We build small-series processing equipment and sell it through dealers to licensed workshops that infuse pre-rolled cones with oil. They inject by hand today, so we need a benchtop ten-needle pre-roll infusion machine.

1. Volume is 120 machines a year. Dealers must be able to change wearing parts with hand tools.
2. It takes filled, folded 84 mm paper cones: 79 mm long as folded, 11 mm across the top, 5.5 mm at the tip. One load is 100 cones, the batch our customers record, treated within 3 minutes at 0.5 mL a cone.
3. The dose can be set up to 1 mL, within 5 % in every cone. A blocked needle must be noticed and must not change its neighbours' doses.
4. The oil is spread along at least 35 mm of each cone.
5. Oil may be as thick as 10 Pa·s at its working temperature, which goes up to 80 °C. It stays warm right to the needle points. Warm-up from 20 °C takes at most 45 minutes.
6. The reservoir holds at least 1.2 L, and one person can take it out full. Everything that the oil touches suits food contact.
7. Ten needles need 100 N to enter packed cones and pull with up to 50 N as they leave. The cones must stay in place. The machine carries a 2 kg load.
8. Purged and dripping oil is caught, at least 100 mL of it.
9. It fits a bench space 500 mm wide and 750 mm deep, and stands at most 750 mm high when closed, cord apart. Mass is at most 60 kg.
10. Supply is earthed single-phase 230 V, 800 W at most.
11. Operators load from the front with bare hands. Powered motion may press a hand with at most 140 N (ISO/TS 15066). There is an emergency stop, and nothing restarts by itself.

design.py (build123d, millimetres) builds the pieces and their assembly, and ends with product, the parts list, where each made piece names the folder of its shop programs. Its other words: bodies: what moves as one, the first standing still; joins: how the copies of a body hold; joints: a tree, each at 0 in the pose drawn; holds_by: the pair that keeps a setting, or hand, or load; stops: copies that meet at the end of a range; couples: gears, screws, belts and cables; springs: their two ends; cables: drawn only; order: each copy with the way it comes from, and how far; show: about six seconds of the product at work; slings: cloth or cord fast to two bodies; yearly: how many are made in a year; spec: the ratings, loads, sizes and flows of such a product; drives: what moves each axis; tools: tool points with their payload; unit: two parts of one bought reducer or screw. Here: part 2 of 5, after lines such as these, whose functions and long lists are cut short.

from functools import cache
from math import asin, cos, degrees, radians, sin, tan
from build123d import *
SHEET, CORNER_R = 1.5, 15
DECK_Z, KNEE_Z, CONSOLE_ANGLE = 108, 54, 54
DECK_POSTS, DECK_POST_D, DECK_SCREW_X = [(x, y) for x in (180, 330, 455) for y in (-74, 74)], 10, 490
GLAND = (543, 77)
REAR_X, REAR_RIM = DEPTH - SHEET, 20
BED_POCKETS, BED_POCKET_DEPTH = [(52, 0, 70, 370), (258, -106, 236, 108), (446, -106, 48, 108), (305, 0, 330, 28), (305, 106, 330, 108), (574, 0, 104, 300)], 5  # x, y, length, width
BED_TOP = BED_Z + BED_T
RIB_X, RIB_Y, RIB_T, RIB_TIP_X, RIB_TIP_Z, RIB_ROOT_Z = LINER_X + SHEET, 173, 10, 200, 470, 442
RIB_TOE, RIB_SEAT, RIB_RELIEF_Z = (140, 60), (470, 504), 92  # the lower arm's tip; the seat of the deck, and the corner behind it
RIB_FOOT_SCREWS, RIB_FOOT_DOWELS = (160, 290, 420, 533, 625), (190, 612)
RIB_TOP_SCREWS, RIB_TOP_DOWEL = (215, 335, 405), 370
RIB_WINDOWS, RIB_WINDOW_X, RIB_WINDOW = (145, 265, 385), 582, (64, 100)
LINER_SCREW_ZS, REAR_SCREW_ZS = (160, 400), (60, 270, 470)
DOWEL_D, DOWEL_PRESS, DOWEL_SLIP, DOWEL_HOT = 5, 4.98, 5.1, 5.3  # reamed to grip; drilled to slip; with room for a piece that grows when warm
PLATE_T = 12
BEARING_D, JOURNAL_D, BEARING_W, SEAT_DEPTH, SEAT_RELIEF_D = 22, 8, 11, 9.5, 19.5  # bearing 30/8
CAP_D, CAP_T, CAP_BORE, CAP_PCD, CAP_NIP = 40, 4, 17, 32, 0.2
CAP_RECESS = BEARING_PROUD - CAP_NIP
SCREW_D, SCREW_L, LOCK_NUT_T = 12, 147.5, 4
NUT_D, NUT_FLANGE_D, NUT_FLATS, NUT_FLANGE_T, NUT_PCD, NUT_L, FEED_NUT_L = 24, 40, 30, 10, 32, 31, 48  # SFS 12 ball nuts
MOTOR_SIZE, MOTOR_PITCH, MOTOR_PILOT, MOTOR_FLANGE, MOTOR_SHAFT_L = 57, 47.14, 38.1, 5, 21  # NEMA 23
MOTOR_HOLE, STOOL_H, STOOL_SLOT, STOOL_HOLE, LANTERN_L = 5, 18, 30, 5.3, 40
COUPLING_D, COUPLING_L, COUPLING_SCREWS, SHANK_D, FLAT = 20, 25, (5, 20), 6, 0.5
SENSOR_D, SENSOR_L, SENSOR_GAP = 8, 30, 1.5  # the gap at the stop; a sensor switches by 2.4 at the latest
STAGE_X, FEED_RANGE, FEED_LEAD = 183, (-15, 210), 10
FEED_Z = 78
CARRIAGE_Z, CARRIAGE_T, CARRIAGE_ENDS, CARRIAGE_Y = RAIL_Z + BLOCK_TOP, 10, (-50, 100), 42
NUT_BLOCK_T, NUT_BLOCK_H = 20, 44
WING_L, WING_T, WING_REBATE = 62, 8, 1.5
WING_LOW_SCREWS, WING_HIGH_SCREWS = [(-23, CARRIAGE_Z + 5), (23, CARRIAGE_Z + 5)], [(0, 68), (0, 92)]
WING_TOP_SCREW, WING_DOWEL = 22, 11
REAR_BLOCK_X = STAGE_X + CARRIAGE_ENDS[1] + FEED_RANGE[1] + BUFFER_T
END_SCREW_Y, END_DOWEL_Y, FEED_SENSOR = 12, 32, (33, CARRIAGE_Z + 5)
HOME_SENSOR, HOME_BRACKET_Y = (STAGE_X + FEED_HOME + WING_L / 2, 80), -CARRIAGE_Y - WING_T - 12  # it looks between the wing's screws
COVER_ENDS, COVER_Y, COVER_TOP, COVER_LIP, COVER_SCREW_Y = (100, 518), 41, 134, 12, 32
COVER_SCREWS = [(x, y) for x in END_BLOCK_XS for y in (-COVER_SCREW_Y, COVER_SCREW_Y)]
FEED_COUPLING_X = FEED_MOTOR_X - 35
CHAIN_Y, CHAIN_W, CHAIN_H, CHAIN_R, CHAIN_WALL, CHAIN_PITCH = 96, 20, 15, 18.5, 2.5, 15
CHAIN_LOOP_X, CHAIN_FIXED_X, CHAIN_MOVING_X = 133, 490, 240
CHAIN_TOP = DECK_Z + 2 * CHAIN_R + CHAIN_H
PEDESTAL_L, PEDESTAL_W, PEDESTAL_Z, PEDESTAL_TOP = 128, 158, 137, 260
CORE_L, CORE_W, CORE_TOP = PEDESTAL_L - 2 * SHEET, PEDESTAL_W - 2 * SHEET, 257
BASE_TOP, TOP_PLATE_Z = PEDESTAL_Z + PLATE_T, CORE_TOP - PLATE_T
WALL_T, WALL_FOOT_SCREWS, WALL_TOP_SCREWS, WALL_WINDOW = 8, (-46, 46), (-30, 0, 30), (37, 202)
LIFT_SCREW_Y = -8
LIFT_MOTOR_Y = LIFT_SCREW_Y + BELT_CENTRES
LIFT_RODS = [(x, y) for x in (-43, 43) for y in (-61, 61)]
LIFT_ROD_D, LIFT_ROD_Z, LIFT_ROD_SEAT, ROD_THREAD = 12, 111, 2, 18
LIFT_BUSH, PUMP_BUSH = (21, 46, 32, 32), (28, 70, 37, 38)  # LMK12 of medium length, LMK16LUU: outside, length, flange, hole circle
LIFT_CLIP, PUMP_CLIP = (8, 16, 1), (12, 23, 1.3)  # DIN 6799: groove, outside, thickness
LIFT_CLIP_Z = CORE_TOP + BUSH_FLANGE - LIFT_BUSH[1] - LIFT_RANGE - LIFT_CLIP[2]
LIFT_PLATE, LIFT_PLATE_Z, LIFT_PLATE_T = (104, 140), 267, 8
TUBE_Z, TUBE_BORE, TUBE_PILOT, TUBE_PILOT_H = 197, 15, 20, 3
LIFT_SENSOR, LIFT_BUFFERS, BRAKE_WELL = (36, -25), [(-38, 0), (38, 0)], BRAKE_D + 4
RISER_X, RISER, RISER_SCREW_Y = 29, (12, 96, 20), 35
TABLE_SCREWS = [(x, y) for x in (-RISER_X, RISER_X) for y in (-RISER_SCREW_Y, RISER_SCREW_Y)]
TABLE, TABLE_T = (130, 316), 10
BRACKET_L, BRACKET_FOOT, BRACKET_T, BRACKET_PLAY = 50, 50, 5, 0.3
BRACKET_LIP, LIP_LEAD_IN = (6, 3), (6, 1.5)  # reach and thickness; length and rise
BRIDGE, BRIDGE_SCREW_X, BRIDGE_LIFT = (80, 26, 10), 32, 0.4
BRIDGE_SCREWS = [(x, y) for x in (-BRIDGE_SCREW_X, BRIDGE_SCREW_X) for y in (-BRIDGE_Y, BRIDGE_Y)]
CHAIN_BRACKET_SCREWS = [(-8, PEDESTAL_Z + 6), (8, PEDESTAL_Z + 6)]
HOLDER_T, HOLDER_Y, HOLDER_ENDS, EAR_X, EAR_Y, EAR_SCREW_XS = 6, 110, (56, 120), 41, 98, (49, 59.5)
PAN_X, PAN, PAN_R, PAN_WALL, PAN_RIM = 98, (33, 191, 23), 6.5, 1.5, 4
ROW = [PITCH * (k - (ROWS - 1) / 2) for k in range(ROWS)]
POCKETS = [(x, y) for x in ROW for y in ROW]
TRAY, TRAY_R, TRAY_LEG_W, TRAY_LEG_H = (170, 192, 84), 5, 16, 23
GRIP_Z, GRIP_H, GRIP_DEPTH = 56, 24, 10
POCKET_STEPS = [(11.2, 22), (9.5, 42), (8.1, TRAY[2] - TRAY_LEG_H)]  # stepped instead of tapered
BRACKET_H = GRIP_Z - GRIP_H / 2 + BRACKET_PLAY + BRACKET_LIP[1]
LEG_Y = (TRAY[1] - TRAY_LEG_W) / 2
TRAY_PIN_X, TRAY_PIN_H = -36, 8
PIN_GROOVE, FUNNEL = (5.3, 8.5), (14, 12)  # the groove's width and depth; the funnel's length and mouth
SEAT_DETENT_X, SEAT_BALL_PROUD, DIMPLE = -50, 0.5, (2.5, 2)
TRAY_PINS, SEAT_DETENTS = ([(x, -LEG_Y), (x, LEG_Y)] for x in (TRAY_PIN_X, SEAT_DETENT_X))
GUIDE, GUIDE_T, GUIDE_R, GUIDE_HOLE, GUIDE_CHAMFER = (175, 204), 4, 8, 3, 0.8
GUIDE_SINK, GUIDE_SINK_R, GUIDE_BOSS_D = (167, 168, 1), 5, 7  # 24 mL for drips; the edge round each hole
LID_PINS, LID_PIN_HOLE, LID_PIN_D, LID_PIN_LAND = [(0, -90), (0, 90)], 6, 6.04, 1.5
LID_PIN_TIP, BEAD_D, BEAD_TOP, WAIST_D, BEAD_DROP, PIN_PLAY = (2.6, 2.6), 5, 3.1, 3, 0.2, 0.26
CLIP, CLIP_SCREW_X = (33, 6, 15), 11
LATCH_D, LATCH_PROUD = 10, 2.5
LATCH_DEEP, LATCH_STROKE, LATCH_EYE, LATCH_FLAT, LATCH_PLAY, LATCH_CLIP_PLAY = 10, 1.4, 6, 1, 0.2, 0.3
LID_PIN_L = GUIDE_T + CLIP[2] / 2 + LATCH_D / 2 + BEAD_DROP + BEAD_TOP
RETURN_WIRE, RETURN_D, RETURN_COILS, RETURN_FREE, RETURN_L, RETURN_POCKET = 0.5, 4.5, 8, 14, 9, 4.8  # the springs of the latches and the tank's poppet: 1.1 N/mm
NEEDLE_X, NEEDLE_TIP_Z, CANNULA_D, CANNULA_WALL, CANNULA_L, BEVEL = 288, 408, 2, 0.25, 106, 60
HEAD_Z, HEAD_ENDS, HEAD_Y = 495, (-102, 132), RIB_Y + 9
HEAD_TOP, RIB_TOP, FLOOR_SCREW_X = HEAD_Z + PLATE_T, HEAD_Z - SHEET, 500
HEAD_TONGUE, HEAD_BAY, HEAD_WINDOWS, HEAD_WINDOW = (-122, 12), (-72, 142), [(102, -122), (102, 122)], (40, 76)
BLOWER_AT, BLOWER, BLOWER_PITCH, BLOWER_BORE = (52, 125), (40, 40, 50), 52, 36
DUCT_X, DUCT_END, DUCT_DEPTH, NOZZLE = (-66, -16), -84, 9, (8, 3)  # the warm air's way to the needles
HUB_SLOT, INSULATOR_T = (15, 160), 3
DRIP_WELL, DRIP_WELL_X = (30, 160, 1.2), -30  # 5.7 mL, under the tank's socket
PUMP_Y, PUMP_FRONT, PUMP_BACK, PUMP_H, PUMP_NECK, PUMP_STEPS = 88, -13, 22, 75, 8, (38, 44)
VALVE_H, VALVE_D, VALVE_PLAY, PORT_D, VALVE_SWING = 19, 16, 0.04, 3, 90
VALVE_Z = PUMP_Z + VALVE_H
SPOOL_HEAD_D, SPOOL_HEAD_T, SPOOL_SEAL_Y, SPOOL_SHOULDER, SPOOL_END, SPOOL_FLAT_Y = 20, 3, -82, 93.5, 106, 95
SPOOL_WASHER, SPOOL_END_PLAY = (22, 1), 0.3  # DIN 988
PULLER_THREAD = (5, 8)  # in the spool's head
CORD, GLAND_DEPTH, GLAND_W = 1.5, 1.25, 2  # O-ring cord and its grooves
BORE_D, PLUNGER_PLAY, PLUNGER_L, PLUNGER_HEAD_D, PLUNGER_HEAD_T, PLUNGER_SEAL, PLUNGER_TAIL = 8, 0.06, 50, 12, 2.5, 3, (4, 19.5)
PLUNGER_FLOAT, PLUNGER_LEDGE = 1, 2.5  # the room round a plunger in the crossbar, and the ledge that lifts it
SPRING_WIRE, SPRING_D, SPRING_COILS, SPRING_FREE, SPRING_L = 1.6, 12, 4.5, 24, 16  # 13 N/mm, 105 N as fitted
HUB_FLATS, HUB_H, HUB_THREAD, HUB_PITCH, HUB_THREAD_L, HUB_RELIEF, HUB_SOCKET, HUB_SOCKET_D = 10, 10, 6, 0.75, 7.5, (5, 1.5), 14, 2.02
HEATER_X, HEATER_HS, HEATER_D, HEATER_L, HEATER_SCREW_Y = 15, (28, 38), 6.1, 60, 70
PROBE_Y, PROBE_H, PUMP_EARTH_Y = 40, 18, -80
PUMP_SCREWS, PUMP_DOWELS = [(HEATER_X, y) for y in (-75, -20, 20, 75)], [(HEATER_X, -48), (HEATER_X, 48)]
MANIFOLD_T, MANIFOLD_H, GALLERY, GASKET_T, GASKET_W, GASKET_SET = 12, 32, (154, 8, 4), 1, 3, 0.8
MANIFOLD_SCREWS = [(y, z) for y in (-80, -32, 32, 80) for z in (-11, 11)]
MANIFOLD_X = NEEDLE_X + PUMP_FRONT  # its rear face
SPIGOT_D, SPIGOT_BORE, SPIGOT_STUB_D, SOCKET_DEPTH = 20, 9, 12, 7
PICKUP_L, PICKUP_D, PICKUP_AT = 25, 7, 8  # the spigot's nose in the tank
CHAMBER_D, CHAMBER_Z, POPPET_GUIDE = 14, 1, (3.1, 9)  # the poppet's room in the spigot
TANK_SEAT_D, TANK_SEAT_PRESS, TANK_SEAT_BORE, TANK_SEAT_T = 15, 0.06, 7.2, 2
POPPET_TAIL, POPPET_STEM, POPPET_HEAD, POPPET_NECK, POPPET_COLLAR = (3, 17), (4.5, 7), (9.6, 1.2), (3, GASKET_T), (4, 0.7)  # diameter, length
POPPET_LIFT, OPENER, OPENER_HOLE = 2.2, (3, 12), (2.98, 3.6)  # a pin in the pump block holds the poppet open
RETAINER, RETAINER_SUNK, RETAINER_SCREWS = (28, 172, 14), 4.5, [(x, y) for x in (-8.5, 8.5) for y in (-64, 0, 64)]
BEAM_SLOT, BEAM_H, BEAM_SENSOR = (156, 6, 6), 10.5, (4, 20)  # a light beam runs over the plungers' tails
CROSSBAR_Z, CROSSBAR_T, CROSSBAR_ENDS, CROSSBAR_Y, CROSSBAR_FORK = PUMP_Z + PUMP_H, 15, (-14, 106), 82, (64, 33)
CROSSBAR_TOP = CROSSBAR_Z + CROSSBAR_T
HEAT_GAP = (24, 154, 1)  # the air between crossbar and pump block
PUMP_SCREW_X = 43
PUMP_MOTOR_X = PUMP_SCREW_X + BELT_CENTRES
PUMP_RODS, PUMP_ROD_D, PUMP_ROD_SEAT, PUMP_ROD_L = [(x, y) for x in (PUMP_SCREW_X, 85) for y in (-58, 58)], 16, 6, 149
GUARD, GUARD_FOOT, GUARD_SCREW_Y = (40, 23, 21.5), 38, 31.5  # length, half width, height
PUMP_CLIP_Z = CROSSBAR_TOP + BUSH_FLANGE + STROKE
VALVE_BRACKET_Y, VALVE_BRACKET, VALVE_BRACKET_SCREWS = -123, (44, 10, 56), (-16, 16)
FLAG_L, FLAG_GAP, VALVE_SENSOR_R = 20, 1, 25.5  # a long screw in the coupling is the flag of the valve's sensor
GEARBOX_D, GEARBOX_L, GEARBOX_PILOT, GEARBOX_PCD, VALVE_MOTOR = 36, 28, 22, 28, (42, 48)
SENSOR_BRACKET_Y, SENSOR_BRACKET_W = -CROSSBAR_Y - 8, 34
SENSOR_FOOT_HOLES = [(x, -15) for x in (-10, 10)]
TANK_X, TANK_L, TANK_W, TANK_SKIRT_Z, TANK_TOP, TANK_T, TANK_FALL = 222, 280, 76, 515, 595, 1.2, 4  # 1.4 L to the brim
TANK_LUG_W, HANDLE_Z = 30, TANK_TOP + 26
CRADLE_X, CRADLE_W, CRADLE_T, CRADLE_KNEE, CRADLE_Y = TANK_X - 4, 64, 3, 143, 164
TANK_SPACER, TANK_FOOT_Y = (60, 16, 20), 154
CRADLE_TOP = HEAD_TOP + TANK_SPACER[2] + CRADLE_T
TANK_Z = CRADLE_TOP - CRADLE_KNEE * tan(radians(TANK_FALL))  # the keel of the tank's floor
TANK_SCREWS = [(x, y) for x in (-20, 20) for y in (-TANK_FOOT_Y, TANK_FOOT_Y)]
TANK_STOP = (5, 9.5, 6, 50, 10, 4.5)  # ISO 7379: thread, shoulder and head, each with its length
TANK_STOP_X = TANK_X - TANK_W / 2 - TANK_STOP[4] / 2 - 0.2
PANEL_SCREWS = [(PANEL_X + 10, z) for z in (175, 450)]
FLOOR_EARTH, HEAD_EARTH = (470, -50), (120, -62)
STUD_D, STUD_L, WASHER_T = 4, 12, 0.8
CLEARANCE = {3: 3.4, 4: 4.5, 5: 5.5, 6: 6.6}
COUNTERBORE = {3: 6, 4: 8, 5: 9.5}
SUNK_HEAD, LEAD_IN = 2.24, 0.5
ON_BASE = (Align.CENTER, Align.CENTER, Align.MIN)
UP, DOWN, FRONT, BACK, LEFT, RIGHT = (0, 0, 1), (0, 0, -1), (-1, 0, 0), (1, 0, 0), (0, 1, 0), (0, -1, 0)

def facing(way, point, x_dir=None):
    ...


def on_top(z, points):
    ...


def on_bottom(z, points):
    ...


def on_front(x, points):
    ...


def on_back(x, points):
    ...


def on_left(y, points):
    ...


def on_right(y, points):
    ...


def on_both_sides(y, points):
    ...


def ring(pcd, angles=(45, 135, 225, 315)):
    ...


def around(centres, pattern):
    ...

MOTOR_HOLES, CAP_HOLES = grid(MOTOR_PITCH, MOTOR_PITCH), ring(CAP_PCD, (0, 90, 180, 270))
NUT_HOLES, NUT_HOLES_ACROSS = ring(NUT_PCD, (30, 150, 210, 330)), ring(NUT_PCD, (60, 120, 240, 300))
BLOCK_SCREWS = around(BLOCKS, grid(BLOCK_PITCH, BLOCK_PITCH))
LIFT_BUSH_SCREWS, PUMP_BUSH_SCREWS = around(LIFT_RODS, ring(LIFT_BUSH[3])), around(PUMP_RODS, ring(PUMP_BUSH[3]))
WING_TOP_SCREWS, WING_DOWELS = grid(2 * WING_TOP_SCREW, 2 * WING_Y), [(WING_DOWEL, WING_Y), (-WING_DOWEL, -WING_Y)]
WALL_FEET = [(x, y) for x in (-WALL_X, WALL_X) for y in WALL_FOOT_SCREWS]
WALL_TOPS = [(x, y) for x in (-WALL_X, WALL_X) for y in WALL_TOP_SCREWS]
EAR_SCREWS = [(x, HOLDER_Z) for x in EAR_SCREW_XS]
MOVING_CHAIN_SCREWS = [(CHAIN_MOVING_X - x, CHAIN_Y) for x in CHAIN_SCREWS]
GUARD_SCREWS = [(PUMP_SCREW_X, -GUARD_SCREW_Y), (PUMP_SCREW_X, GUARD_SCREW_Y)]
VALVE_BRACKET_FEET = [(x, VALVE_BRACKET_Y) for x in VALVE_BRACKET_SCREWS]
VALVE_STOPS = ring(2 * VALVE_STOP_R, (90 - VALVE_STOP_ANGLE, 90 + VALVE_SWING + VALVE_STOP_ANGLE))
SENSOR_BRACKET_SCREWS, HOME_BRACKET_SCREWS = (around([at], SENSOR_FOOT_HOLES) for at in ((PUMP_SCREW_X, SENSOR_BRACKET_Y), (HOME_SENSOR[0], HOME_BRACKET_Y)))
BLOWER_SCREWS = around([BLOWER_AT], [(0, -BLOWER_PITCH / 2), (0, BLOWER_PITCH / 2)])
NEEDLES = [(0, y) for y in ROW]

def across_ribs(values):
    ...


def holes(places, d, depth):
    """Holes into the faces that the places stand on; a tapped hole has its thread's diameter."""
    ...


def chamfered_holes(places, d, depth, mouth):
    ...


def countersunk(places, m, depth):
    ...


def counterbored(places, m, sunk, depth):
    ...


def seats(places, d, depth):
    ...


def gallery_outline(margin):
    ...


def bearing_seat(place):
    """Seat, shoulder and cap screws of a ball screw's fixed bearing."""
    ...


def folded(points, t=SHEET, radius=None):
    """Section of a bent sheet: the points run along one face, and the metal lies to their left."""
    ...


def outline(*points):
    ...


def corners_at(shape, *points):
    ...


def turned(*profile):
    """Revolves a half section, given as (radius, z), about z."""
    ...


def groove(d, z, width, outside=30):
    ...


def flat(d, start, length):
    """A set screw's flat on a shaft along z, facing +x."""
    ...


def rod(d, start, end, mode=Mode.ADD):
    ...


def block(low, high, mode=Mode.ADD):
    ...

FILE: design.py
def make_rib():
    """A whole C: its lower arm runs forward under the deck, so that the needles' thrust doesn't bend the bed."""
    seat_z, relief = DECK_Z - SHEET, [(RIB_X, RIB_RELIEF_Z), (RIB_SEAT[1], RIB_RELIEF_Z)]
    with BuildPart() as rib:
        with BuildSketch(Plane.XZ) as shape:
            add(outline((RIB_TOE[0], BED_TOP), (REAR_X, BED_TOP), (REAR_X, RIB_TOP), (RIB_TIP_X, RIB_TOP), (RIB_TIP_X, RIB_TIP_Z), (RIB_X, RIB_ROOT_Z),
                        *relief, (RIB_SEAT[1], seat_z), (RIB_SEAT[0], seat_z), RIB_TOE))
            fillet(corners_at(shape, (RIB_X, RIB_ROOT_Z), (RIB_TIP_X, RIB_TIP_Z)), 10)
            fillet(corners_at(shape, *relief), 7)
            with Locations(*[(RIB_WINDOW_X, z) for z in RIB_WINDOWS]):
                RectangleRounded(*RIB_WINDOW, 12, mode=Mode.SUBTRACT)
        extrude(amount=RIB_T / 2, both=True)
        holes(on_bottom(BED_TOP, [(x, 0) for x in RIB_FOOT_SCREWS]) + on_top(RIB_TOP, [(x, 0) for x in RIB_TOP_SCREWS]), 5, 16)
        holes(on_bottom(BED_TOP, [(x, 0) for x in RIB_FOOT_DOWELS]), DOWEL_SLIP, 10)
        holes(on_top(RIB_TOP, [(RIB_TOP_DOWEL, 0)]), DOWEL_PRESS, 10)
        holes(on_front(RIB_X, [(0, z) for z in LINER_SCREW_ZS]) + on_back(REAR_X, [(0, z) for z in REAR_SCREW_ZS])
              + on_top(RIB_TOP, [(FLOOR_SCREW_X, 0)]) + on_top(seat_z, [(DECK_SCREW_X, 0)]), 4, 11)
        holes(on_left(RIB_T / 2, PANEL_SCREWS), CLEARANCE[4], RIB_T)
        holes(on_left(RIB_T / 2, [GLAND]), 13, RIB_T)
    return rib.part


DECK_POST_Z = BED_TOP - BED_POCKET_DEPTH
DECK_POST_L = DECK_Z - SHEET - DECK_POST_Z


def make_deck_post():
    """The deck's free edge lies on these."""
    with BuildPart() as post:
        rod(DECK_POST_D, 0, DECK_POST_L)
        holes(on_bottom(0, [(0, 0)]), 4, 11)
    return post.part

# ================================================================ Parts that the screw axes share

def make_bearing_cap():
    """It stays just off the plate, so its screws clamp the bearing's outer ring."""
    with BuildPart() as cap:
        rod(CAP_D, 0, CAP_T)
        rod(CAP_BORE, 0, CAP_T, Mode.SUBTRACT)
        rod(BEARING_D + 0.1, 0, CAP_RECESS, Mode.SUBTRACT)
        countersunk(on_top(CAP_T, CAP_HOLES), 3, CAP_T)
    return cap.part


def motor_spacer(height, hole):
    """Centres a motor by its pilot."""
    with BuildPart() as spacer:
        with BuildSketch():
            RectangleRounded(MOTOR_SIZE, MOTOR_SIZE, 4)
            Circle(MOTOR_PILOT / 2 + 0.05, mode=Mode.SUBTRACT)
        extrude(amount=height)
        holes(on_top(height, MOTOR_HOLES), hole, height)
    return spacer.part


def make_motor_stool():
    """Slides half a millimetre either way on its screws, to tighten the belt."""
    with BuildPart() as stool:
        add(motor_spacer(STOOL_H, STOOL_HOLE))
        Box(MOTOR_SIZE, STOOL_SLOT, STOOL_H, align=(Align.MIN, Align.CENTER, Align.MIN), mode=Mode.SUBTRACT)
    return stool.part


def make_motor_lantern():
    """Shuts the coupling in; the key reaches its screws through two holes."""
    start = FEED_COUPLING_X - REAR_BLOCK_X - PLATE_T
    with BuildPart() as lantern:
        add(motor_spacer(LANTERN_L, CLEARANCE[4]))
        holes(on_back(MOTOR_SIZE / 2, [(0, start + z) for z in COUPLING_SCREWS]), 6, MOTOR_SIZE / 2)
    return lantern.part


def guide_rod(d, length, clip, clip_at, thread):
    """Screwed on at z = 0; the clip's groove begins at clip_at."""
    with BuildPart() as guide:
        rod(d, 0, length)
        chamfer(guide.edges().filter_by(GeomType.CIRCLE), LEAD_IN)
        groove(clip[0], clip_at, clip[2] + 0.05)
        holes(on_bottom(0, [(0, 0)]), thread, ROD_THREAD)
    return guide.part


# ================================================================ Tray feed

def make_end_block():
    """Stands on the bed, its bearing seat toward +x."""
    height, axis, half = COVER_TOP - SHEET - BED_TOP, FEED_Z - BED_TOP, COVER_Y - 1
    with BuildPart() as end:
        with BuildSketch(Plane.YZ):
            add(outline((-half, 0), (half, 0), (half, height - 23), (half - 3, height - 13), (half - 3, height),
                        (3 - half, height), (3 - half, height - 13), (-half, height - 23)))
        extrude(amount=PLATE_T / 2, both=True)
        bearing_seat(facing(BACK, (PLATE_T / 2, 0, axis), UP))
        holes(on_back(PLATE_T / 2, around([(0, axis)], MOTOR_HOLES)), 4, PLATE_T)
        holes(on_back(PLATE_T / 2, [(FEED_SENSOR[0], FEED_SENSOR[1] - BED_TOP)]), SENSOR_D, PLATE_T)
        holes(on_bottom(0, [(0, -END_SCREW_Y), (0, END_SCREW_Y)]), 6, 17)
        holes(on_bottom(0, [(0, -END_DOWEL_Y), (0, END_DOWEL_Y)]), DOWEL_SLIP, 10)
        holes(on_top(height, [(0, -COVER_SCREW_Y), (0, COVER_SCREW_Y)]), 4, 10)
    return end.part


def make_carriage():
    side = CARRIAGE_Y + WING_REBATE
    with BuildPart() as carriage:
        block((CARRIAGE_ENDS[0], -side, 0), (CARRIAGE_ENDS[1], side, CARRIAGE_T))
        counterbored(on_top(CARRIAGE_T, BLOCK_SCREWS), 3, 3.2, CARRIAGE_T)
        holes(on_both_sides(side, [(x, z - CARRIAGE_Z) for x, z in WING_LOW_SCREWS]), 4, 16.5)
    return carriage.part


def make_nut_block():
    base = CARRIAGE_Z + CARRIAGE_T
    with BuildPart() as nut_block:
        Box(NUT_BLOCK_T, 2 * CARRIAGE_Y, NUT_BLOCK_H, align=ON_BASE)
        seats(on_back(NUT_BLOCK_T / 2, [(0, FEED_Z - base)]), NUT_D + 0.1, NUT_BLOCK_T)
        holes(on_back(NUT_BLOCK_T / 2, around([(0, FEED_Z - base)], NUT_HOLES)), 4, 13)
        holes(on_both_sides(CARRIAGE_Y, [(x, z - base) for x, z in WING_HIGH_SCREWS]), 4, 15)
    return nut_block.part


def make_wing():
    """Its rebate stands on the carriage's edge, so the screws carry none of the pedestal's load."""
    height = PEDESTAL_Z - CARRIAGE_Z
    with BuildPart() as wing:
        Box(WING_L, WING_T, height, align=ON_BASE)
        block((-WING_L / 2, -WING_T / 2, 0), (WING_L / 2, WING_REBATE - WING_T / 2, CARRIAGE_T), Mode.SUBTRACT)
        holes(on_left(WING_T / 2, [(x, z - CARRIAGE_Z) for x, z in WING_LOW_SCREWS + WING_HIGH_SCREWS]), CLEARANCE[4], WING_T)
        holes(on_top(height, [(-WING_TOP_SCREW, 0), (WING_TOP_SCREW, 0)]), 4, 12)
        holes(on_top(height, [(WING_DOWEL, 0)]), DOWEL_PRESS, 10)
    return wing.part


def make_feed_cover():
    with BuildPart() as cover:
        section = folded([(COVER_Y, -COVER_LIP), (COVER_Y, 0), (-COVER_Y, 0), (-COVER_Y, -COVER_LIP)])
        extrude(Plane.YZ.offset(COVER_ENDS[0]) * section, amount=COVER_ENDS[1] - COVER_ENDS[0])
        holes(on_top(0, COVER_SCREWS), CLEARANCE[4], SHEET)
    return cover.part


# ================================================================ Pedestal and table, drawn about the stage's centre

def make_pedestal_base():
    with BuildPart() as base:
        with BuildSketch():
            RectangleRounded(CORE_L, CORE_W, 2)
        extrude(amount=PLATE_T)
        bearing_seat(Pos(0, LIFT_SCREW_Y, PLATE_T))
        holes(on_top(PLATE_T, around([(0, LIFT_MOTOR_Y)], MOTOR_HOLES)), 4, PLATE_T)
        holes(on_top(PLATE_T, [(0, LIFT_MOTOR_Y)]), 10, PLATE_T)
        holes(on_top(PLATE_T, LIFT_RODS), LIFT_CLIP[1] + 1.5, PLATE_T)
        holes(on_top(PLATE_T, WALL_FEET), CLEARANCE[4], PLATE_T)
        counterbored(on_top(PLATE_T, WING_TOP_SCREWS), 4, 4.5, PLATE_T)
        holes(on_top(PLATE_T, WING_DOWELS), DOWEL_SLIP, PLATE_T)
        holes(on_left(CORE_W / 2, [(x, z - PEDESTAL_Z) for x, z in CHAIN_BRACKET_SCREWS]), 3, 9)
    return base.part


def make_pedestal_wall():
    height = TOP_PLATE_Z - BASE_TOP
    with BuildPart() as wall:
        with BuildSketch(Plane.YZ):
            Rectangle(CORE_W - 2 * SHEET, height, align=(Align.CENTER, Align.MIN))
            with Locations((WALL_WINDOW[0], WALL_WINDOW[1] - BASE_TOP)):
                SlotOverall(34, 16, mode=Mode.SUBTRACT)
        extrude(amount=WALL_T / 2, both=True)
        holes(on_bottom(0, [(0, y) for y in WALL_FOOT_SCREWS]) + on_top(height, [(0, y) for y in WALL_TOP_SCREWS]), 4, 11)
    return wall.part


def make_pedestal_top():
    with BuildPart() as top:
        with BuildSketch():
            RectangleRounded(CORE_L, CORE_W, 2)
        extrude(amount=PLATE_T)
        holes(on_top(PLATE_T, [(0, LIFT_SCREW_Y)]), NUT_FLANGE_D + 2, PLATE_T)
        holes(on_top(PLATE_T, [(0, LIFT_MOTOR_Y)]), BRAKE_WELL, PLATE_T)  # the motor's brake stands in it
        seats(on_top(PLATE_T, LIFT_RODS), LIFT_BUSH[0], PLATE_T)
        holes(on_top(PLATE_T, LIFT_BUSH_SCREWS), 4, PLATE_T)
        holes(on_top(PLATE_T, WALL_TOPS), CLEARANCE[4], PLATE_T)
        holes(on_top(PLATE_T, [LIFT_SENSOR]), SENSOR_D, PLATE_T)
        for x, depth in zip(EAR_SCREW_XS, (6.5, 10)):
            holes(on_both_sides(CORE_W / 2, [(x, HOLDER_T / 2)]), 3, depth)
    return top.part


def make_pedestal_cover():
    x, y = PEDESTAL_L / 2, PEDESTAL_W / 2
    with BuildPart() as cover:
        extrude(folded([(x, y), (-x, y), (-x, -y), (x, -y)]), amount=PEDESTAL_TOP - PEDESTAL_Z)
        holes([Pos(0, 0, -PEDESTAL_Z) * at for at in on_both_sides(y, EAR_SCREWS) + on_left(y, CHAIN_BRACKET_SCREWS)], 4, SHEET)
    return cover.part


def make_chain_bracket():
    y, start, end = PEDESTAL_W / 2, -16, CHAIN_MOVING_X - STAGE_X
    with BuildPart() as bracket:
        section = folded([(CHAIN_Y + CHAIN_W / 2, CHAIN_TOP + SHEET - PEDESTAL_Z), (y, CHAIN_TOP + SHEET - PEDESTAL_Z), (y, 0)])
        extrude(Plane.YZ.offset(start) * section, amount=end - start)
        holes(on_left(y + SHEET, [(x, z - PEDESTAL_Z) for x, z in CHAIN_BRACKET_SCREWS]), CLEARANCE[3], SHEET)
        holes(on_top(CHAIN_TOP + SHEET - PEDESTAL_Z, around([(-STAGE_X, 0)], MOVING_CHAIN_SCREWS)), CLEARANCE[3], SHEET)
    return bracket.part


TUBE_L = LIFT_PLATE_Z - TUBE_Z
LIFT_ROD_L = LIFT_PLATE_Z + LIFT_ROD_SEAT - LIFT_ROD_Z
LIFT_GROOVE = LIFT_PLATE_Z + LIFT_ROD_SEAT - LIFT_CLIP_Z - LIFT_CLIP[2] - 0.05


def make_push_tube():
    with BuildPart() as tube:
        rod(NUT_FLANGE_D, 0, TUBE_L)
        rod(TUBE_PILOT - 0.05, TUBE_L, TUBE_L + TUBE_PILOT_H)
        chamfer(tube.edges().sort_by(Axis.Z)[-1], LEAD_IN)
        rod(TUBE_BORE, 0, TUBE_L + TUBE_PILOT_H, Mode.SUBTRACT)
        holes(on_bottom(0, NUT_HOLES) + on_top(TUBE_L, NUT_HOLES), 4, 13)
    return tube.part


def make_lift_rod():
    return guide_rod(LIFT_ROD_D, LIFT_ROD_L, LIFT_CLIP, LIFT_GROOVE, 5)


def make_lift_plate():
    with BuildPart() as plate:
        Box(*LIFT_PLATE, LIFT_PLATE_T, align=ON_BASE)
        seats(on_bottom(0, LIFT_RODS), LIFT_ROD_D, LIFT_ROD_SEAT)
        seats(on_bottom(0, [(0, LIFT_SCREW_Y)]), TUBE_PILOT, LIFT_PLATE_T)
        countersunk(on_top(LIFT_PLATE_T, LIFT_RODS), 5, LIFT_PLATE_T)
        countersunk(on_top(LIFT_PLATE_T, around([(0, LIFT_SCREW_Y)], NUT_HOLES)), 4, LIFT_PLATE_T)
        holes(on_top(LIFT_PLATE_T, TABLE_SCREWS), 5, LIFT_PLATE_T)
    return plate.part


def make_riser():
    with BuildPart() as riser:
        Box(*RISER, align=ON_BASE)
        holes(on_top(RISER[2], [(0, -RISER_SCREW_Y), (0, RISER_SCREW_Y)]), CLEARANCE[5], RISER[2])
    return riser.part


TABLE_SCREW_SUNK = 6


def make_table():
    with BuildPart() as table:
        Box(*TABLE, TABLE_T, align=ON_BASE)
        for width, depth in ((COUNTERBORE[5], TABLE_SCREW_SUNK), (CLEARANCE[5], TABLE_T)):  # slots, to set the tray to the needles
            with BuildSketch(Plane.XY.offset(TABLE_T)):
                with Locations(*TABLE_SCREWS):
                    SlotOverall(width + 4, width, rotation=90)
            extrude(amount=-depth, mode=Mode.SUBTRACT)
        holes(on_bottom(0, [(0, LIFT_SCREW_Y)]), SCREW_D + 4, 5)
        holes(on_top(TABLE_T, BRIDGE_SCREWS), 4, TABLE_T)
        holes(on_top(TABLE_T, TRAY_PINS), DOWEL_PRESS, TABLE_T)
        holes(on_top(TABLE_T, SEAT_DETENTS), 5, TABLE_T)
    return table.part


def make_tray_bracket():
    """The tray slides in under its lip, which reaches into the grip groove and holds it down as the needles leave."""
    end, under = BRACKET_L / 2, BRACKET_H - BRACKET_LIP[1]
    with BuildPart() as bracket:
        with BuildSketch(Plane.YZ):
            Rectangle(BRACKET_FOOT, BRACKET_T, align=Align.MIN)
            Rectangle(BRACKET_T, BRACKET_H, align=Align.MIN)
        extrude(amount=end, both=True)
        half = [(end - LIP_LEAD_IN[0], under), (end, under + LIP_LEAD_IN[1]), (end, BRACKET_H)]
        extrude(Plane.XZ * outline(*half, *[(-x, z) for x, z in half[::-1]]), amount=BRACKET_LIP[0], dir=RIGHT)
    return bracket.part


def make_bridge_clamp():
    """Its feet stay just off the table, so the screws squeeze the tray bracket's foot."""
    with BuildPart() as bridge:
        Box(*BRIDGE, align=ON_BASE)
        Box(BRACKET_L + 0.2, BRIDGE[1], BRACKET_T - BRIDGE_LIFT, align=ON_BASE, mode=Mode.SUBTRACT)
        countersunk(on_top(BRIDGE[2], [(-BRIDGE_SCREW_X, 0), (BRIDGE_SCREW_X, 0)]), 4, BRIDGE[2])
    return bridge.part


def make_pan_holder():
    side, pad, clear = PEDESTAL_W / 2, CORE_L / 2, PEDESTAL_L / 2 + 5
    half = [(pad, side - 12), (clear, side - 8), (clear, side), (EAR_X, side), (EAR_X, EAR_Y), (HOLDER_ENDS[0], EAR_Y),
            (HOLDER_ENDS[0], HOLDER_Y), (HOLDER_ENDS[1], HOLDER_Y)]
    with BuildPart() as holder:
        with BuildSketch() as plan:
            add(outline(*[(x, -y) for x, y in half], *half[::-1]))
            fillet(corners_at(plan, *[(x, way * y) for x, y in (half[1], half[2], half[5]) for way in (-1, 1)]), 3.5)
            with Locations((PAN_X, 0)):
                RectangleRounded(PAN[0] + 1, PAN[1] + 1, PAN_R + 0.5, mode=Mode.SUBTRACT)
        extrude(amount=HOLDER_T)
        holes(on_both_sides(HOLDER_Y, [(x, HOLDER_T / 2) for x in EAR_SCREW_XS]), CLEARANCE[3], HOLDER_Y - side)
    return holder.part


def make_purge_pan():
    """Hangs by its rim, whose underside is z = 0."""
    with BuildPart() as pan:
        with BuildSketch():
            RectangleRounded(PAN[0] + 2 * PAN_RIM, PAN[1] + 2 * PAN_RIM, PAN_R + PAN_RIM)
        extrude(amount=PAN_WALL)
        with BuildSketch():
            RectangleRounded(*PAN[:2], PAN_R)
        extrude(amount=PAN_WALL - PAN[2])
        with BuildSketch(Plane.XY.offset(PAN_WALL)):
            RectangleRounded(PAN[0] - 2 * PAN_WALL, PAN[1] - 2 * PAN_WALL, PAN_R)
        extrude(amount=PAN_WALL - PAN[2], mode=Mode.SUBTRACT)
    return pan.part


# ================================================================ Tray

def make_tray():
    length, width, height = TRAY
    clip_z = height - CLIP[2] / 2
    with BuildPart() as tray:
        with BuildSketch():
            RectangleRounded(length, width, TRAY_R)
        extrude(amount=height)
        with BuildSketch(Plane.YZ):
            Rectangle(width - 2 * TRAY_LEG_W, 2 * TRAY_LEG_H)
            with Locations((-width / 2, GRIP_Z), (width / 2, GRIP_Z)):
                Rectangle(2 * GRIP_DEPTH, GRIP_H)
        extrude(amount=length, both=True, mode=Mode.SUBTRACT)
        with BuildSketch():  # the table's pins run up these grooves, and stop the tray at their ends
            with Locations((length / 2, -LEG_Y), (length / 2, LEG_Y)):
                SlotOverall(2 * (length / 2 - TRAY_PIN_X) + DOWEL_D, PIN_GROOVE[0])
                add(outline((-FUNNEL[0], -PIN_GROOVE[0] / 2), (0, -FUNNEL[1] / 2), (0, FUNNEL[1] / 2), (-FUNNEL[0], PIN_GROOVE[0] / 2)))
        extrude(amount=PIN_GROOVE[1], mode=Mode.SUBTRACT)
        holes(on_bottom(0, SEAT_DETENTS), *DIMPLE)
        holes(on_top(height, LID_PINS), LID_PIN_D + PIN_PLAY, height - GRIP_Z)
        holes(on_both_sides(width / 2, [(-CLIP_SCREW_X, clip_z), (CLIP_SCREW_X, clip_z)]), 3, 9)
        holes(on_both_sides(width / 2, [(0, clip_z)]), LATCH_D + LATCH_PLAY, LATCH_DEEP + LATCH_STROKE)
        holes(on_both_sides(width / 2, [(0, clip_z)]), RETURN_POCKET, LATCH_DEEP + RETURN_L)
        for d, depth in POCKET_STEPS:
            holes(on_top(height, POCKETS), d, depth)
    return tray.part


def make_guide_plate():
    with BuildPart() as plate:
        with BuildSketch():
            RectangleRounded(*GUIDE, GUIDE_R)
        extrude(amount=GUIDE_T)
        chamfer(plate.edges().group_by(Axis.Z)[-1], GUIDE_CHAMFER)
        with BuildSketch(Plane.XY.offset(GUIDE_T)):  # the sunk top, between the edges round rim and holes
            RectangleRounded(*GUIDE_SINK[:2], GUIDE_SINK_R)
            with Locations(*POCKETS):
                Circle(GUIDE_BOSS_D / 2, mode=Mode.SUBTRACT)
        extrude(amount=-GUIDE_SINK[2], mode=Mode.SUBTRACT)
        chamfered_holes(on_top(GUIDE_T, POCKETS), GUIDE_HOLE, GUIDE_T, GUIDE_HOLE + 1.5)
        holes(on_top(GUIDE_T, LID_PINS), LID_PIN_HOLE, GUIDE_T)
    return plate.part

LAND_Z = LID_PIN_L - GUIDE_T - LID_PIN_LAND
LATCH_L, LATCH_GAP = LATCH_DEEP + CLIP[1] + LATCH_PROUD, 0.1  # between the eye and the pin's waist
LATCH_EYE_Z = LID_PINS[1][1] - TRAY[1] / 2 + (LATCH_EYE - WAIST_D) / 2 - LATCH_GAP


def make_lid_pin():
    """Its cone pushes the latch bolt in, which springs back 0.9 over the bead's square shoulder: no pull on the guide plate opens it."""
    r = LID_PIN_D / 2
    with BuildPart() as pin:
        turned((0, 0), (LID_PIN_TIP[0] / 2, 0), (BEAD_D / 2, LID_PIN_TIP[1]), (BEAD_D / 2, LAND_Z), (r, LAND_Z), (r, LID_PIN_L - LEAD_IN / 2), (r - LEAD_IN / 2, LID_PIN_L), (0, LID_PIN_L))
        groove(WAIST_D, BEAD_TOP, LAND_Z - BEAD_TOP)
    return pin.part


def make_latch_bolt():
    """The button on the tray's side, which is z = 0. Pressed in, its eye lets the pin's bead through; its flat keeps it upright and in the clip."""
    with BuildPart() as bolt:
        rod(LATCH_D, -LATCH_DEEP, LATCH_L - LATCH_DEEP)
        chamfer(bolt.edges().filter_by(GeomType.CIRCLE), LEAD_IN)
        block((-LATCH_D, LATCH_D / 2 - LATCH_FLAT, 0), (LATCH_D, LATCH_D, LATCH_L), Mode.SUBTRACT)
        holes(on_left(LATCH_D / 2, [(0, LATCH_EYE_Z)]), LATCH_EYE, LATCH_D)
    return bolt.part


def make_return_spring():
    with BuildPart() as spring:
        rod(RETURN_D, 0, RETURN_L)
        rod(RETURN_D - 2 * RETURN_WIRE, 0, RETURN_L, Mode.SUBTRACT)
    return spring.part


def make_lid_clip():
    """Guides a latch bolt, and keeps it in the tray; z is outward."""
    r = (LATCH_D + LATCH_CLIP_PLAY) / 2
    with BuildPart() as clip:
        Box(CLIP[0], CLIP[2], CLIP[1], align=ON_BASE)
        countersunk(on_top(CLIP[1], [(-CLIP_SCREW_X, 0), (CLIP_SCREW_X, 0)]), 3, CLIP[1])
        with BuildSketch() as eye:
            Circle(r)
            with Locations((0, r - LATCH_FLAT)):
                Rectangle(2 * r, r, align=(Align.CENTER, Align.MIN), mode=Mode.SUBTRACT)
            fillet(eye.vertices().group_by(Axis.Y)[-1], 1.7)
        extrude(amount=CLIP[1], mode=Mode.SUBTRACT)
    return clip.part


# ================================================================ Dosing head, drawn about the needle row

def make_head_plate():
    """The hood floor closes the duct in its underside; from there a nozzle blows at each needle, and the air leaves downward along them."""
    ribs = lambda xs: across_ribs([x - NEEDLE_X for x in xs])
    half = [HEAD_TONGUE, (HEAD_BAY[0], HEAD_TONGUE[1]), HEAD_BAY, (HEAD_ENDS[0], HEAD_BAY[1]), (HEAD_ENDS[0], HEAD_Y), (HEAD_ENDS[1], HEAD_Y)]
    leg_x, near, far = BLOWER_AT[0] + BLOWER[0] / 2, BLOWER_AT[1] - BLOWER[1] / 2, BLOWER_AT[1] + BLOWER[1] / 2
    with BuildPart() as plate:
        with BuildSketch() as plan:
            add(outline(*[(x, -y) for x, y in half], *half[::-1]))
            fillet(plan.vertices(), 7)
            SlotOverall(HUB_SLOT[1], HUB_SLOT[0], rotation=90, mode=Mode.SUBTRACT)
            with Locations(*HEAD_WINDOWS):
                RectangleRounded(*HEAD_WINDOW, 12, mode=Mode.SUBTRACT)
        extrude(amount=PLATE_T)
        with BuildSketch() as duct:
            add(outline((DUCT_X[0], DUCT_END), (DUCT_X[1], DUCT_END), (DUCT_X[1], near), (leg_x, near), (leg_x, far), (DUCT_X[0], far)))
            fillet(duct.vertices(), 7)
        extrude(amount=DUCT_DEPTH, mode=Mode.SUBTRACT)
        with BuildSketch():
            with Locations(*NEEDLES):
                Rectangle(-DUCT_X[1], NOZZLE[0], align=(Align.MAX, Align.CENTER))
        extrude(amount=NOZZLE[1], mode=Mode.SUBTRACT)
        with BuildSketch(Plane.XY.offset(PLATE_T)):
            with Locations((DRIP_WELL_X, 0)):
                RectangleRounded(*DRIP_WELL[:2], 7)
        extrude(amount=-DRIP_WELL[2], mode=Mode.SUBTRACT)
        holes(on_top(PLATE_T, [BLOWER_AT]), BLOWER_BORE, PLATE_T)
        bearing_seat(Pos(PUMP_SCREW_X, 0, PLATE_T))
        seats(on_top(PLATE_T, PUMP_RODS), PUMP_ROD_D, PUMP_ROD_SEAT)
        holes(on_top(PLATE_T, around([(PUMP_MOTOR_X, 0)], MOTOR_HOLES) + around([(CRADLE_X - NEEDLE_X, 0)], TANK_SCREWS)
                     + SENSOR_BRACKET_SCREWS + GUARD_SCREWS + BLOWER_SCREWS + [HEAD_EARTH]), 4, 10)
        holes(on_top(PLATE_T, [(TANK_STOP_X - NEEDLE_X, 0)]), TANK_STOP[0], PLATE_T)
        holes(on_top(PLATE_T, [(PUMP_MOTOR_X, 0)]), 10, PLATE_T)
        holes(on_top(PLATE_T, ribs(RIB_TOP_SCREWS)), CLEARANCE[5], PLATE_T)
        holes(on_top(PLATE_T, PUMP_DOWELS), DOWEL_PRESS, 9)
        holes(on_bottom(0, ribs([RIB_TOP_DOWEL])), DOWEL_SLIP, 9)
        countersunk(on_bottom(0, PUMP_SCREWS + VALVE_BRACKET_FEET), 4, PLATE_T)
        countersunk(on_bottom(0, PUMP_RODS), 6, PLATE_T)
    return plate.part


def make_pump_insulator():
    with BuildPart() as insulator:
        block((PUMP_FRONT, -PUMP_Y, 0), (PUMP_BACK, PUMP_Y, INSULATOR_T))
        with BuildSketch():
            SlotOverall(HUB_SLOT[1], HUB_SLOT[0], rotation=90)
        extrude(amount=INSULATOR_T, mode=Mode.SUBTRACT)
        holes(on_top(INSULATOR_T, PUMP_SCREWS + PUMP_DOWELS), 5.3, INSULATOR_T)
    return insulator.part


def make_pump_block():
    heaters = [(HEATER_X, h) for h in HEATER_HS]
    with BuildPart() as pump:
        with BuildSketch(Plane.XZ):
            add(outline((PUMP_FRONT, 0), (PUMP_BACK, 0), (PUMP_BACK, PUMP_STEPS[1]), (PUMP_NECK, PUMP_STEPS[1]), (PUMP_NECK, PUMP_H),
                        (-PUMP_NECK, PUMP_H), (-PUMP_NECK, PUMP_STEPS[0]), (PUMP_FRONT, PUMP_STEPS[0])))
        extrude(amount=PUMP_Y, both=True)
        seats([facing(LEFT, (0, PUMP_Y, VALVE_H), BACK)], VALVE_D, 2 * PUMP_Y)
        seats([facing(RIGHT, (0, -PUMP_Y, VALVE_H), BACK)], VALVE_D + 2 * GLAND_DEPTH, GLAND_W)  # this O-ring goes in after the spool, so no port cuts it
        seats(on_top(PUMP_H, NEEDLES), BORE_D, PUMP_H - VALVE_H)
        holes(on_front(PUMP_FRONT, [(y, VALVE_H) for y in ROW]), 2.5, -PUMP_FRONT)
        holes(on_front(PUMP_FRONT, [(0, VALVE_H)]), *OPENER_HOLE)
        holes(on_bottom(0, NEEDLES), 2.5, VALVE_H)
        holes(on_bottom(0, NEEDLES), HUB_THREAD, HUB_THREAD_L + 2.5)
        holes(on_bottom(0, NEEDLES), HUB_THREAD + 2 * CORD, GLAND_DEPTH)
        holes(on_front(PUMP_FRONT, around([(0, VALVE_H)], MANIFOLD_SCREWS)), 4, 8)
        holes(on_bottom(0, PUMP_SCREWS), 4, 13)
        holes(on_bottom(0, PUMP_DOWELS), DOWEL_HOT, 10)
        holes(on_both_sides(PUMP_Y, heaters), HEATER_D, HEATER_L)
        holes(on_back(PUMP_BACK, [(y, h) for y in (-HEATER_SCREW_Y, HEATER_SCREW_Y) for h in HEATER_HS]), 3, PUMP_BACK - HEATER_X)
        holes(on_back(PUMP_BACK, [(y, PROBE_H) for y in (-PROBE_Y, PROBE_Y, PUMP_EARTH_Y)]), 4, 10)
    return pump.part


SPOOL_CLIP_Y = PUMP_Y + SPOOL_WASHER[1] + SPOOL_END_PLAY


def make_valve_spool():
    """Along z. Each T-port runs through along x, and branches toward -y. A screw in its head draws it out through the port in the left wall."""
    with BuildPart() as spool:
        end, r, shank = PUMP_Y + SPOOL_HEAD_T, (VALVE_D - VALVE_PLAY) / 2, SHANK_D / 2
        turned((0, -end), (SPOOL_HEAD_D / 2, -end), (SPOOL_HEAD_D / 2, -PUMP_Y), (r, -PUMP_Y), (r, SPOOL_SHOULDER - LEAD_IN), (r - LEAD_IN, SPOOL_SHOULDER),
               (shank, SPOOL_SHOULDER), (shank, SPOOL_END - LEAD_IN), (shank - LEAD_IN, SPOOL_END), (0, SPOOL_END))
        groove(VALVE_D - 2 * GLAND_DEPTH, SPOOL_SEAL_Y - GLAND_W / 2, GLAND_W)
        groove(PUMP_CLIP[0], SPOOL_CLIP_Y, PUMP_CLIP[2] + 0.05)
        flat(SHANK_D, SPOOL_FLAT_Y, SPOOL_END)
        holes(on_back(VALVE_D / 2, [(0, z) for z in ROW]), PORT_D, VALVE_D)
        holes(on_right(-VALVE_D / 2, [(0, z) for z in ROW]), PORT_D - 0.5, VALVE_D / 2)
        holes(on_bottom(-end, [(0, 0)]), *PULLER_THREAD)
    return spool.part


def make_plunger():
    """The crossbar lifts it by its head and pushes it through a spring. Over about 20 bar it stays behind, and its tail rises into the light beam."""
    with BuildPart() as plunger:
        r, head, tail, neck = (BORE_D - PLUNGER_PLAY) / 2, PLUNGER_HEAD_D / 2, PLUNGER_TAIL[0] / 2, PLUNGER_L + PLUNGER_HEAD_T
        turned((0, 0), (r - LEAD_IN, 0), (r, LEAD_IN), (r, PLUNGER_L), (head, PLUNGER_L), (head, neck), (tail, neck), (tail, neck + PLUNGER_TAIL[1]), (0, neck + PLUNGER_TAIL[1]))
        groove(BORE_D - 2 * GLAND_DEPTH, PLUNGER_SEAL - GLAND_W / 2, GLAND_W)
    return plunger.part


def make_plunger_spring():
    with BuildPart() as spring:
        rod(SPRING_D, 0, SPRING_L)
        rod(SPRING_D - 2 * SPRING_WIRE, 0, SPRING_L, Mode.SUBTRACT)
    return spring.part


SPRING_Z = CROSSBAR_Z + PLUNGER_LEDGE + PLUNGER_HEAD_T
SPRING_POCKET = PLUNGER_HEAD_D + PLUNGER_FLOAT


def make_retainer():
    """Seats the ten springs. With it off, the plungers lift out through the hatch."""
    width, length, height = RETAINER
    with BuildPart() as retainer:
        with BuildSketch():
            RectangleRounded(width, length, 3)
        extrude(amount=height)
        with BuildSketch(Plane.XY.offset(height)):
            SlotOverall(*BEAM_SLOT[:2], rotation=90)
        extrude(amount=-BEAM_SLOT[2], mode=Mode.SUBTRACT)
        holes(on_bottom(0, NEEDLES), SPRING_POCKET, SPRING_Z + SPRING_L - CROSSBAR_TOP)
        holes(on_bottom(0, NEEDLES), PLUNGER_TAIL[0] + PLUNGER_FLOAT, height)
        counterbored(on_top(height, RETAINER_SCREWS), 4, RETAINER_SUNK, height)
        holes(on_both_sides(length / 2, [(0, BEAM_H)]), BEAM_SENSOR[0], (length - BEAM_SLOT[0] + BEAM_SLOT[1]) / 2)
    return retainer.part


def make_crossbar():
    """Forks round the motor. 
    At home it touches the hot block only with a pad at either end."""
    half = [(CROSSBAR_ENDS[0], CROSSBAR_Y), (CROSSBAR_ENDS[1], CROSSBAR_Y), (CROSSBAR_ENDS[1], CROSSBAR_FORK[1]), CROSSBAR_FORK]
    with BuildPart() as bar:
        with BuildSketch() as plan:
            add(outline(*[(x, -y) for x, y in half], *half[::-1]))
            fillet(plan.vertices(), 7)
        extrude(amount=CROSSBAR_T)
        with BuildSketch():
            RectangleRounded(*HEAT_GAP[:2], 5.5)
        extrude(amount=HEAT_GAP[2], mode=Mode.SUBTRACT)
        holes(on_top(CROSSBAR_T, NEEDLES), SPRING_POCKET, CROSSBAR_T - PLUNGER_LEDGE)
        holes(on_top(CROSSBAR_T, NEEDLES), BORE_D + PLUNGER_FLOAT, CROSSBAR_T)
        holes(on_top(CROSSBAR_T, GUARD_SCREWS), 6, CROSSBAR_T)  # for the key
        seats(on_top(CROSSBAR_T, PUMP_RODS), PUMP_BUSH[0], CROSSBAR_T)
        seats(on_bottom(0, [(PUMP_SCREW_X, 0)]), NUT_D + 0.1, CROSSBAR_T)
        holes(on_top(CROSSBAR_T, RETAINER_SCREWS + PUMP_BUSH_SCREWS + around([(PUMP_SCREW_X, 0)], NUT_HOLES_ACROSS)), 4, CROSSBAR_T)
    return bar.part


PUMP_GROOVE = PUMP_CLIP_Z - HEAD_TOP + PUMP_ROD_SEAT - 0.05


def make_pump_rod():
    return guide_rod(PUMP_ROD_D, PUMP_ROD_L, PUMP_CLIP, PUMP_GROOVE, 6)


def make_needle_hub():
    """The face that seals is z = 0."""
    with BuildPart() as hub:
        r, neck = HUB_THREAD / 2, HUB_RELIEF[0] / 2
        with BuildSketch():
            RegularPolygon(HUB_FLATS / 2, 6, major_radius=False)
        extrude(amount=-HUB_H)
        turned((0, 0), (neck, 0), (neck, HUB_RELIEF[1]), (r, HUB_RELIEF[1]), (r, HUB_THREAD_L - LEAD_IN), (r - LEAD_IN, HUB_THREAD_L), (0, HUB_THREAD_L))
        rod(CANNULA_D - 2 * CANNULA_WALL, -HUB_H, HUB_THREAD_L, Mode.SUBTRACT)
        rod(HUB_SOCKET_D, -HUB_H, HUB_SOCKET - HUB_H, Mode.SUBTRACT)
    return hub.part


CANNULA_BEVEL = CANNULA_D / 2 * tan(radians(BEVEL))


def make_cannula():
    """Hard-drawn needle tube, laser-welded into its hub in a V-fixture, and trued to 0.15 at its point, which is at z = 0."""
    with BuildPart() as cannula:
        with BuildSketch():
            Circle(CANNULA_D / 2)
            Circle(CANNULA_D / 2 - CANNULA_WALL, mode=Mode.SUBTRACT)
        extrude(amount=CANNULA_L)
        split(bisect_by=Plane((0, 0, CANNULA_BEVEL), z_dir=(-sin(radians(BEVEL)), 0, cos(radians(BEVEL)))))
    return cannula.part


def make_manifold():
    """z = 0 lies on the pump block, metal on metal, and the recess sets the gasket's squeeze; x runs along the needle row."""
    with BuildPart() as manifold:
        Box(2 * PUMP_Y, MANIFOLD_H, MANIFOLD_T, align=ON_BASE)
        with BuildSketch():
            SlotOverall(*GALLERY[:2])
        extrude(amount=GALLERY[2], mode=Mode.SUBTRACT)
        with BuildSketch():
            SlotOverall(*gallery_outline(GASKET_W + 0.5))
        extrude(amount=GASKET_SET, mode=Mode.SUBTRACT)
        seats(on_top(MANIFOLD_T, [(0, 0)]), SPIGOT_D, SOCKET_DEPTH)
        holes(on_top(MANIFOLD_T, [(0, 0)]), GALLERY[1] - 0.5, MANIFOLD_T)
        counterbored(on_top(MANIFOLD_T, MANIFOLD_SCREWS), 4, 4.5, MANIFOLD_T)
    return manifold.part


def make_gasket():
    with BuildPart() as gasket:
        with BuildSketch():
            SlotOverall(*gallery_outline(GASKET_W + 0.3))
            SlotOverall(*gallery_outline(0.3), mode=Mode.SUBTRACT)
        extrude(amount=GASKET_T)
    return gasket.part


def make_valve_bracket():
    axis, half = VALVE_Z - HEAD_TOP, VALVE_BRACKET[1] / 2
    with BuildPart() as bracket:
        Box(*VALVE_BRACKET, align=ON_BASE)
        seats(on_right(-half, [(0, axis)]), GEARBOX_PILOT + 0.1, 2 * half)
        holes(on_right(-half, [(0, axis + VALVE_SENSOR_R)]), SENSOR_D, 2 * half)
        holes(on_left(half, around([(0, axis)], ring(GEARBOX_PCD))), CLEARANCE[3], 2 * half)
        holes(on_left(half, around([(0, axis)], VALVE_STOPS)), DOWEL_PRESS, 2 * half)
        holes(on_bottom(0, [(x, 0) for x in VALVE_BRACKET_SCREWS]), 4, 11)
    return bracket.part


def make_belt_guard():
    """Half of the cover over the plungers' pulley and belt."""
    length, side, height = GUARD
    with BuildPart() as guard:
        section = folded([(0.25, height - SHEET), (side - SHEET, height - SHEET), (side - SHEET, 0), (GUARD_FOOT, 0)])
        extrude(Plane.YZ * section, amount=length / 2, both=True)
        holes(on_top(height, [(0, 0)]), SCREW_D + 3, SHEET)
        holes(on_top(SHEET, [(0, GUARD_SCREW_Y)]), CLEARANCE[4], SHEET)
    return guard.part


PUMP_SENSOR_Z = CROSSBAR_Z + CROSSBAR_T / 2


def sensor_bracket(height):
    with BuildPart() as bracket:
        extrude(Plane.YZ * folded([(-24, 0), (0, 0), (0, height + 10)]), amount=SENSOR_BRACKET_W / 2, both=True)
        holes(on_top(SHEET, SENSOR_FOOT_HOLES), CLEARANCE[4], SHEET)
        holes(on_left(0, [(0, height)]), SENSOR_D + 0.3, SHEET)
    return bracket.part


def make_sensor_bracket():
    return sensor_bracket(PUMP_SENSOR_Z - HEAD_TOP)


def make_home_bracket():
    return sensor_bracket(HOME_SENSOR[1] - BED_TOP)


# ================================================================ Oil tank, drawn about its keel
# It carries no wire, and may come out full: a long key takes the stop screw out, and two knobs draw it off the manifold and lift it through the hatch.
# Its poppet shuts after 2.2 of that slide, the O-ring lets go after 3.5. Pumped down, it keeps 9 mL, which lie below the spigot's bore.

TANK_H = TANK_TOP - TANK_Z
SPIGOT_L = MANIFOLD_X - MANIFOLD_T + SOCKET_DEPTH - 0.5 - TANK_X - TANK_W / 2
SPIGOT_SEAL = SPIGOT_L - 3
POPPET_Z = SPIGOT_L - TANK_SEAT_T - POPPET_LIFT - GASKET_T  # the face of its head, held open
SPIGOT_FLOOR = POPPET_Z - POPPET_HEAD[1] - POPPET_STEM[1] - RETURN_L
OPENER_Z = POPPET_Z + POPPET_NECK[1] + POPPET_COLLAR[1]
POPPET_SPARE = POPPET_GUIDE[1] + RETURN_L - POPPET_TAIL[1]  # how much further it can open


def vee(half, drop=0):
    """Three points of the floor's V, that far below the tank's underside."""
    return [(y, abs(y) * tan(radians(TANK_FALL)) - drop / cos(radians(TANK_FALL))) for y in (-half, 0, half)]


def make_tank_body():
    """Each end rises in a lug for a knob."""
    half, handle = TANK_L / 2, HANDLE_Z - TANK_Z
    with BuildPart() as tank:
        extrude(Plane.YZ * folded([(-half, TANK_H), *vee(half), (half, TANK_H)], TANK_T), amount=TANK_W / 2 - TANK_T, both=True)
        with BuildSketch(Plane.XZ.offset(half - TANK_T), Plane.XZ.offset(-half)):
            with Locations((0, TANK_H)):
                SlotCenterToCenter(2 * (handle - TANK_H), TANK_LUG_W, rotation=90)
                Rectangle(TANK_W, TANK_H, align=(Align.CENTER, Align.MAX), mode=Mode.SUBTRACT)
        extrude(amount=TANK_T)
        holes(on_both_sides(half, [(0, handle)]), CLEARANCE[4], TANK_T)
    return tank.part


def make_tank_front():
    """It reaches below the keel, so the tank stands on a bench."""
    with BuildPart() as front:
        block((0, -TANK_L / 2, TANK_SKIRT_Z - TANK_Z), (TANK_T, TANK_L / 2, TANK_H))
    return front.part


def make_tank_back():
    with BuildPart() as back:
        add(make_tank_front())
        holes(on_back(TANK_T, [(0, VALVE_Z - TANK_Z)]), SPIGOT_STUB_D + 0.2, TANK_T)
    return back.part


def make_cradle():
    """The tank lies in it. It spreads the mat's heat, and is the earthed metal between mat and oil."""
    top = CRADLE_TOP - TANK_Z
    with BuildPart() as cradle:
        extrude(Plane.YZ * folded([(CRADLE_Y, top), *vee(CRADLE_KNEE)[::-1], (-CRADLE_Y, top)], CRADLE_T), amount=CRADLE_W / 2, both=True)
        holes(on_top(top, TANK_SCREWS), 5, CRADLE_T)
        holes(on_top(top, [(0, TANK_FOOT_Y)]), STUD_D, CRADLE_T)
    return cradle.part


def make_tank_spigot():
    """Its shoulder, at z = 0, is welded to the tank. One end plugs into the manifold; the nose draws from 3 mm above the keel, toward +x."""
    with BuildPart() as spigot:
        r, stub, bore = SPIGOT_D / 2 - 0.05, SPIGOT_STUB_D / 2, SPIGOT_BORE / 2
        seat, chamber, seat_z = TANK_SEAT_D / 2, CHAMBER_D / 2, SPIGOT_L - TANK_SEAT_T
        turned((bore, SPIGOT_FLOOR), (0, SPIGOT_FLOOR), (0, -PICKUP_L), (stub, -PICKUP_L), (stub, 0), (r, 0), (r, SPIGOT_L - LEAD_IN), (r - LEAD_IN, SPIGOT_L),
               (seat, SPIGOT_L), (seat, seat_z), (chamber, seat_z), (chamber, CHAMBER_Z), (bore, CHAMBER_Z))
        groove(SPIGOT_D - 2 * GLAND_DEPTH, SPIGOT_SEAL - GLAND_W / 2, GLAND_W)
        holes(on_top(SPIGOT_FLOOR, [(0, 0)]), *POPPET_GUIDE)
        holes(on_back(stub, [(0, -PICKUP_AT)]), PICKUP_D, stub)
    return spigot.part


def make_tank_seat():
    """Pressed into the spigot's end after the welding; the poppet shuts on z = 0."""
    with BuildPart() as seat:
        rod(TANK_SEAT_D + TANK_SEAT_PRESS, 0, TANK_SEAT_T)
        chamfer(seat.edges().sort_by(Axis.Z)[0], LEAD_IN / 2)
        rod(TANK_SEAT_BORE, 0, TANK_SEAT_T, Mode.SUBTRACT)
    return seat.part


def make_poppet():
    """The face of its head is z = 0. Spring and oil press it on to its seat, the spring with 3 N."""
    z = -POPPET_TAIL[1] - POPPET_STEM[1] - POPPET_HEAD[1]
    with BuildPart() as poppet:
        for d, length in (POPPET_TAIL, POPPET_STEM, POPPET_HEAD, POPPET_NECK, POPPET_COLLAR):
            rod(d, z, z + length)
            z += length
        chamfer(poppet.edges().sort_by(Axis.Z)[0], LEAD_IN)
    return poppet.part
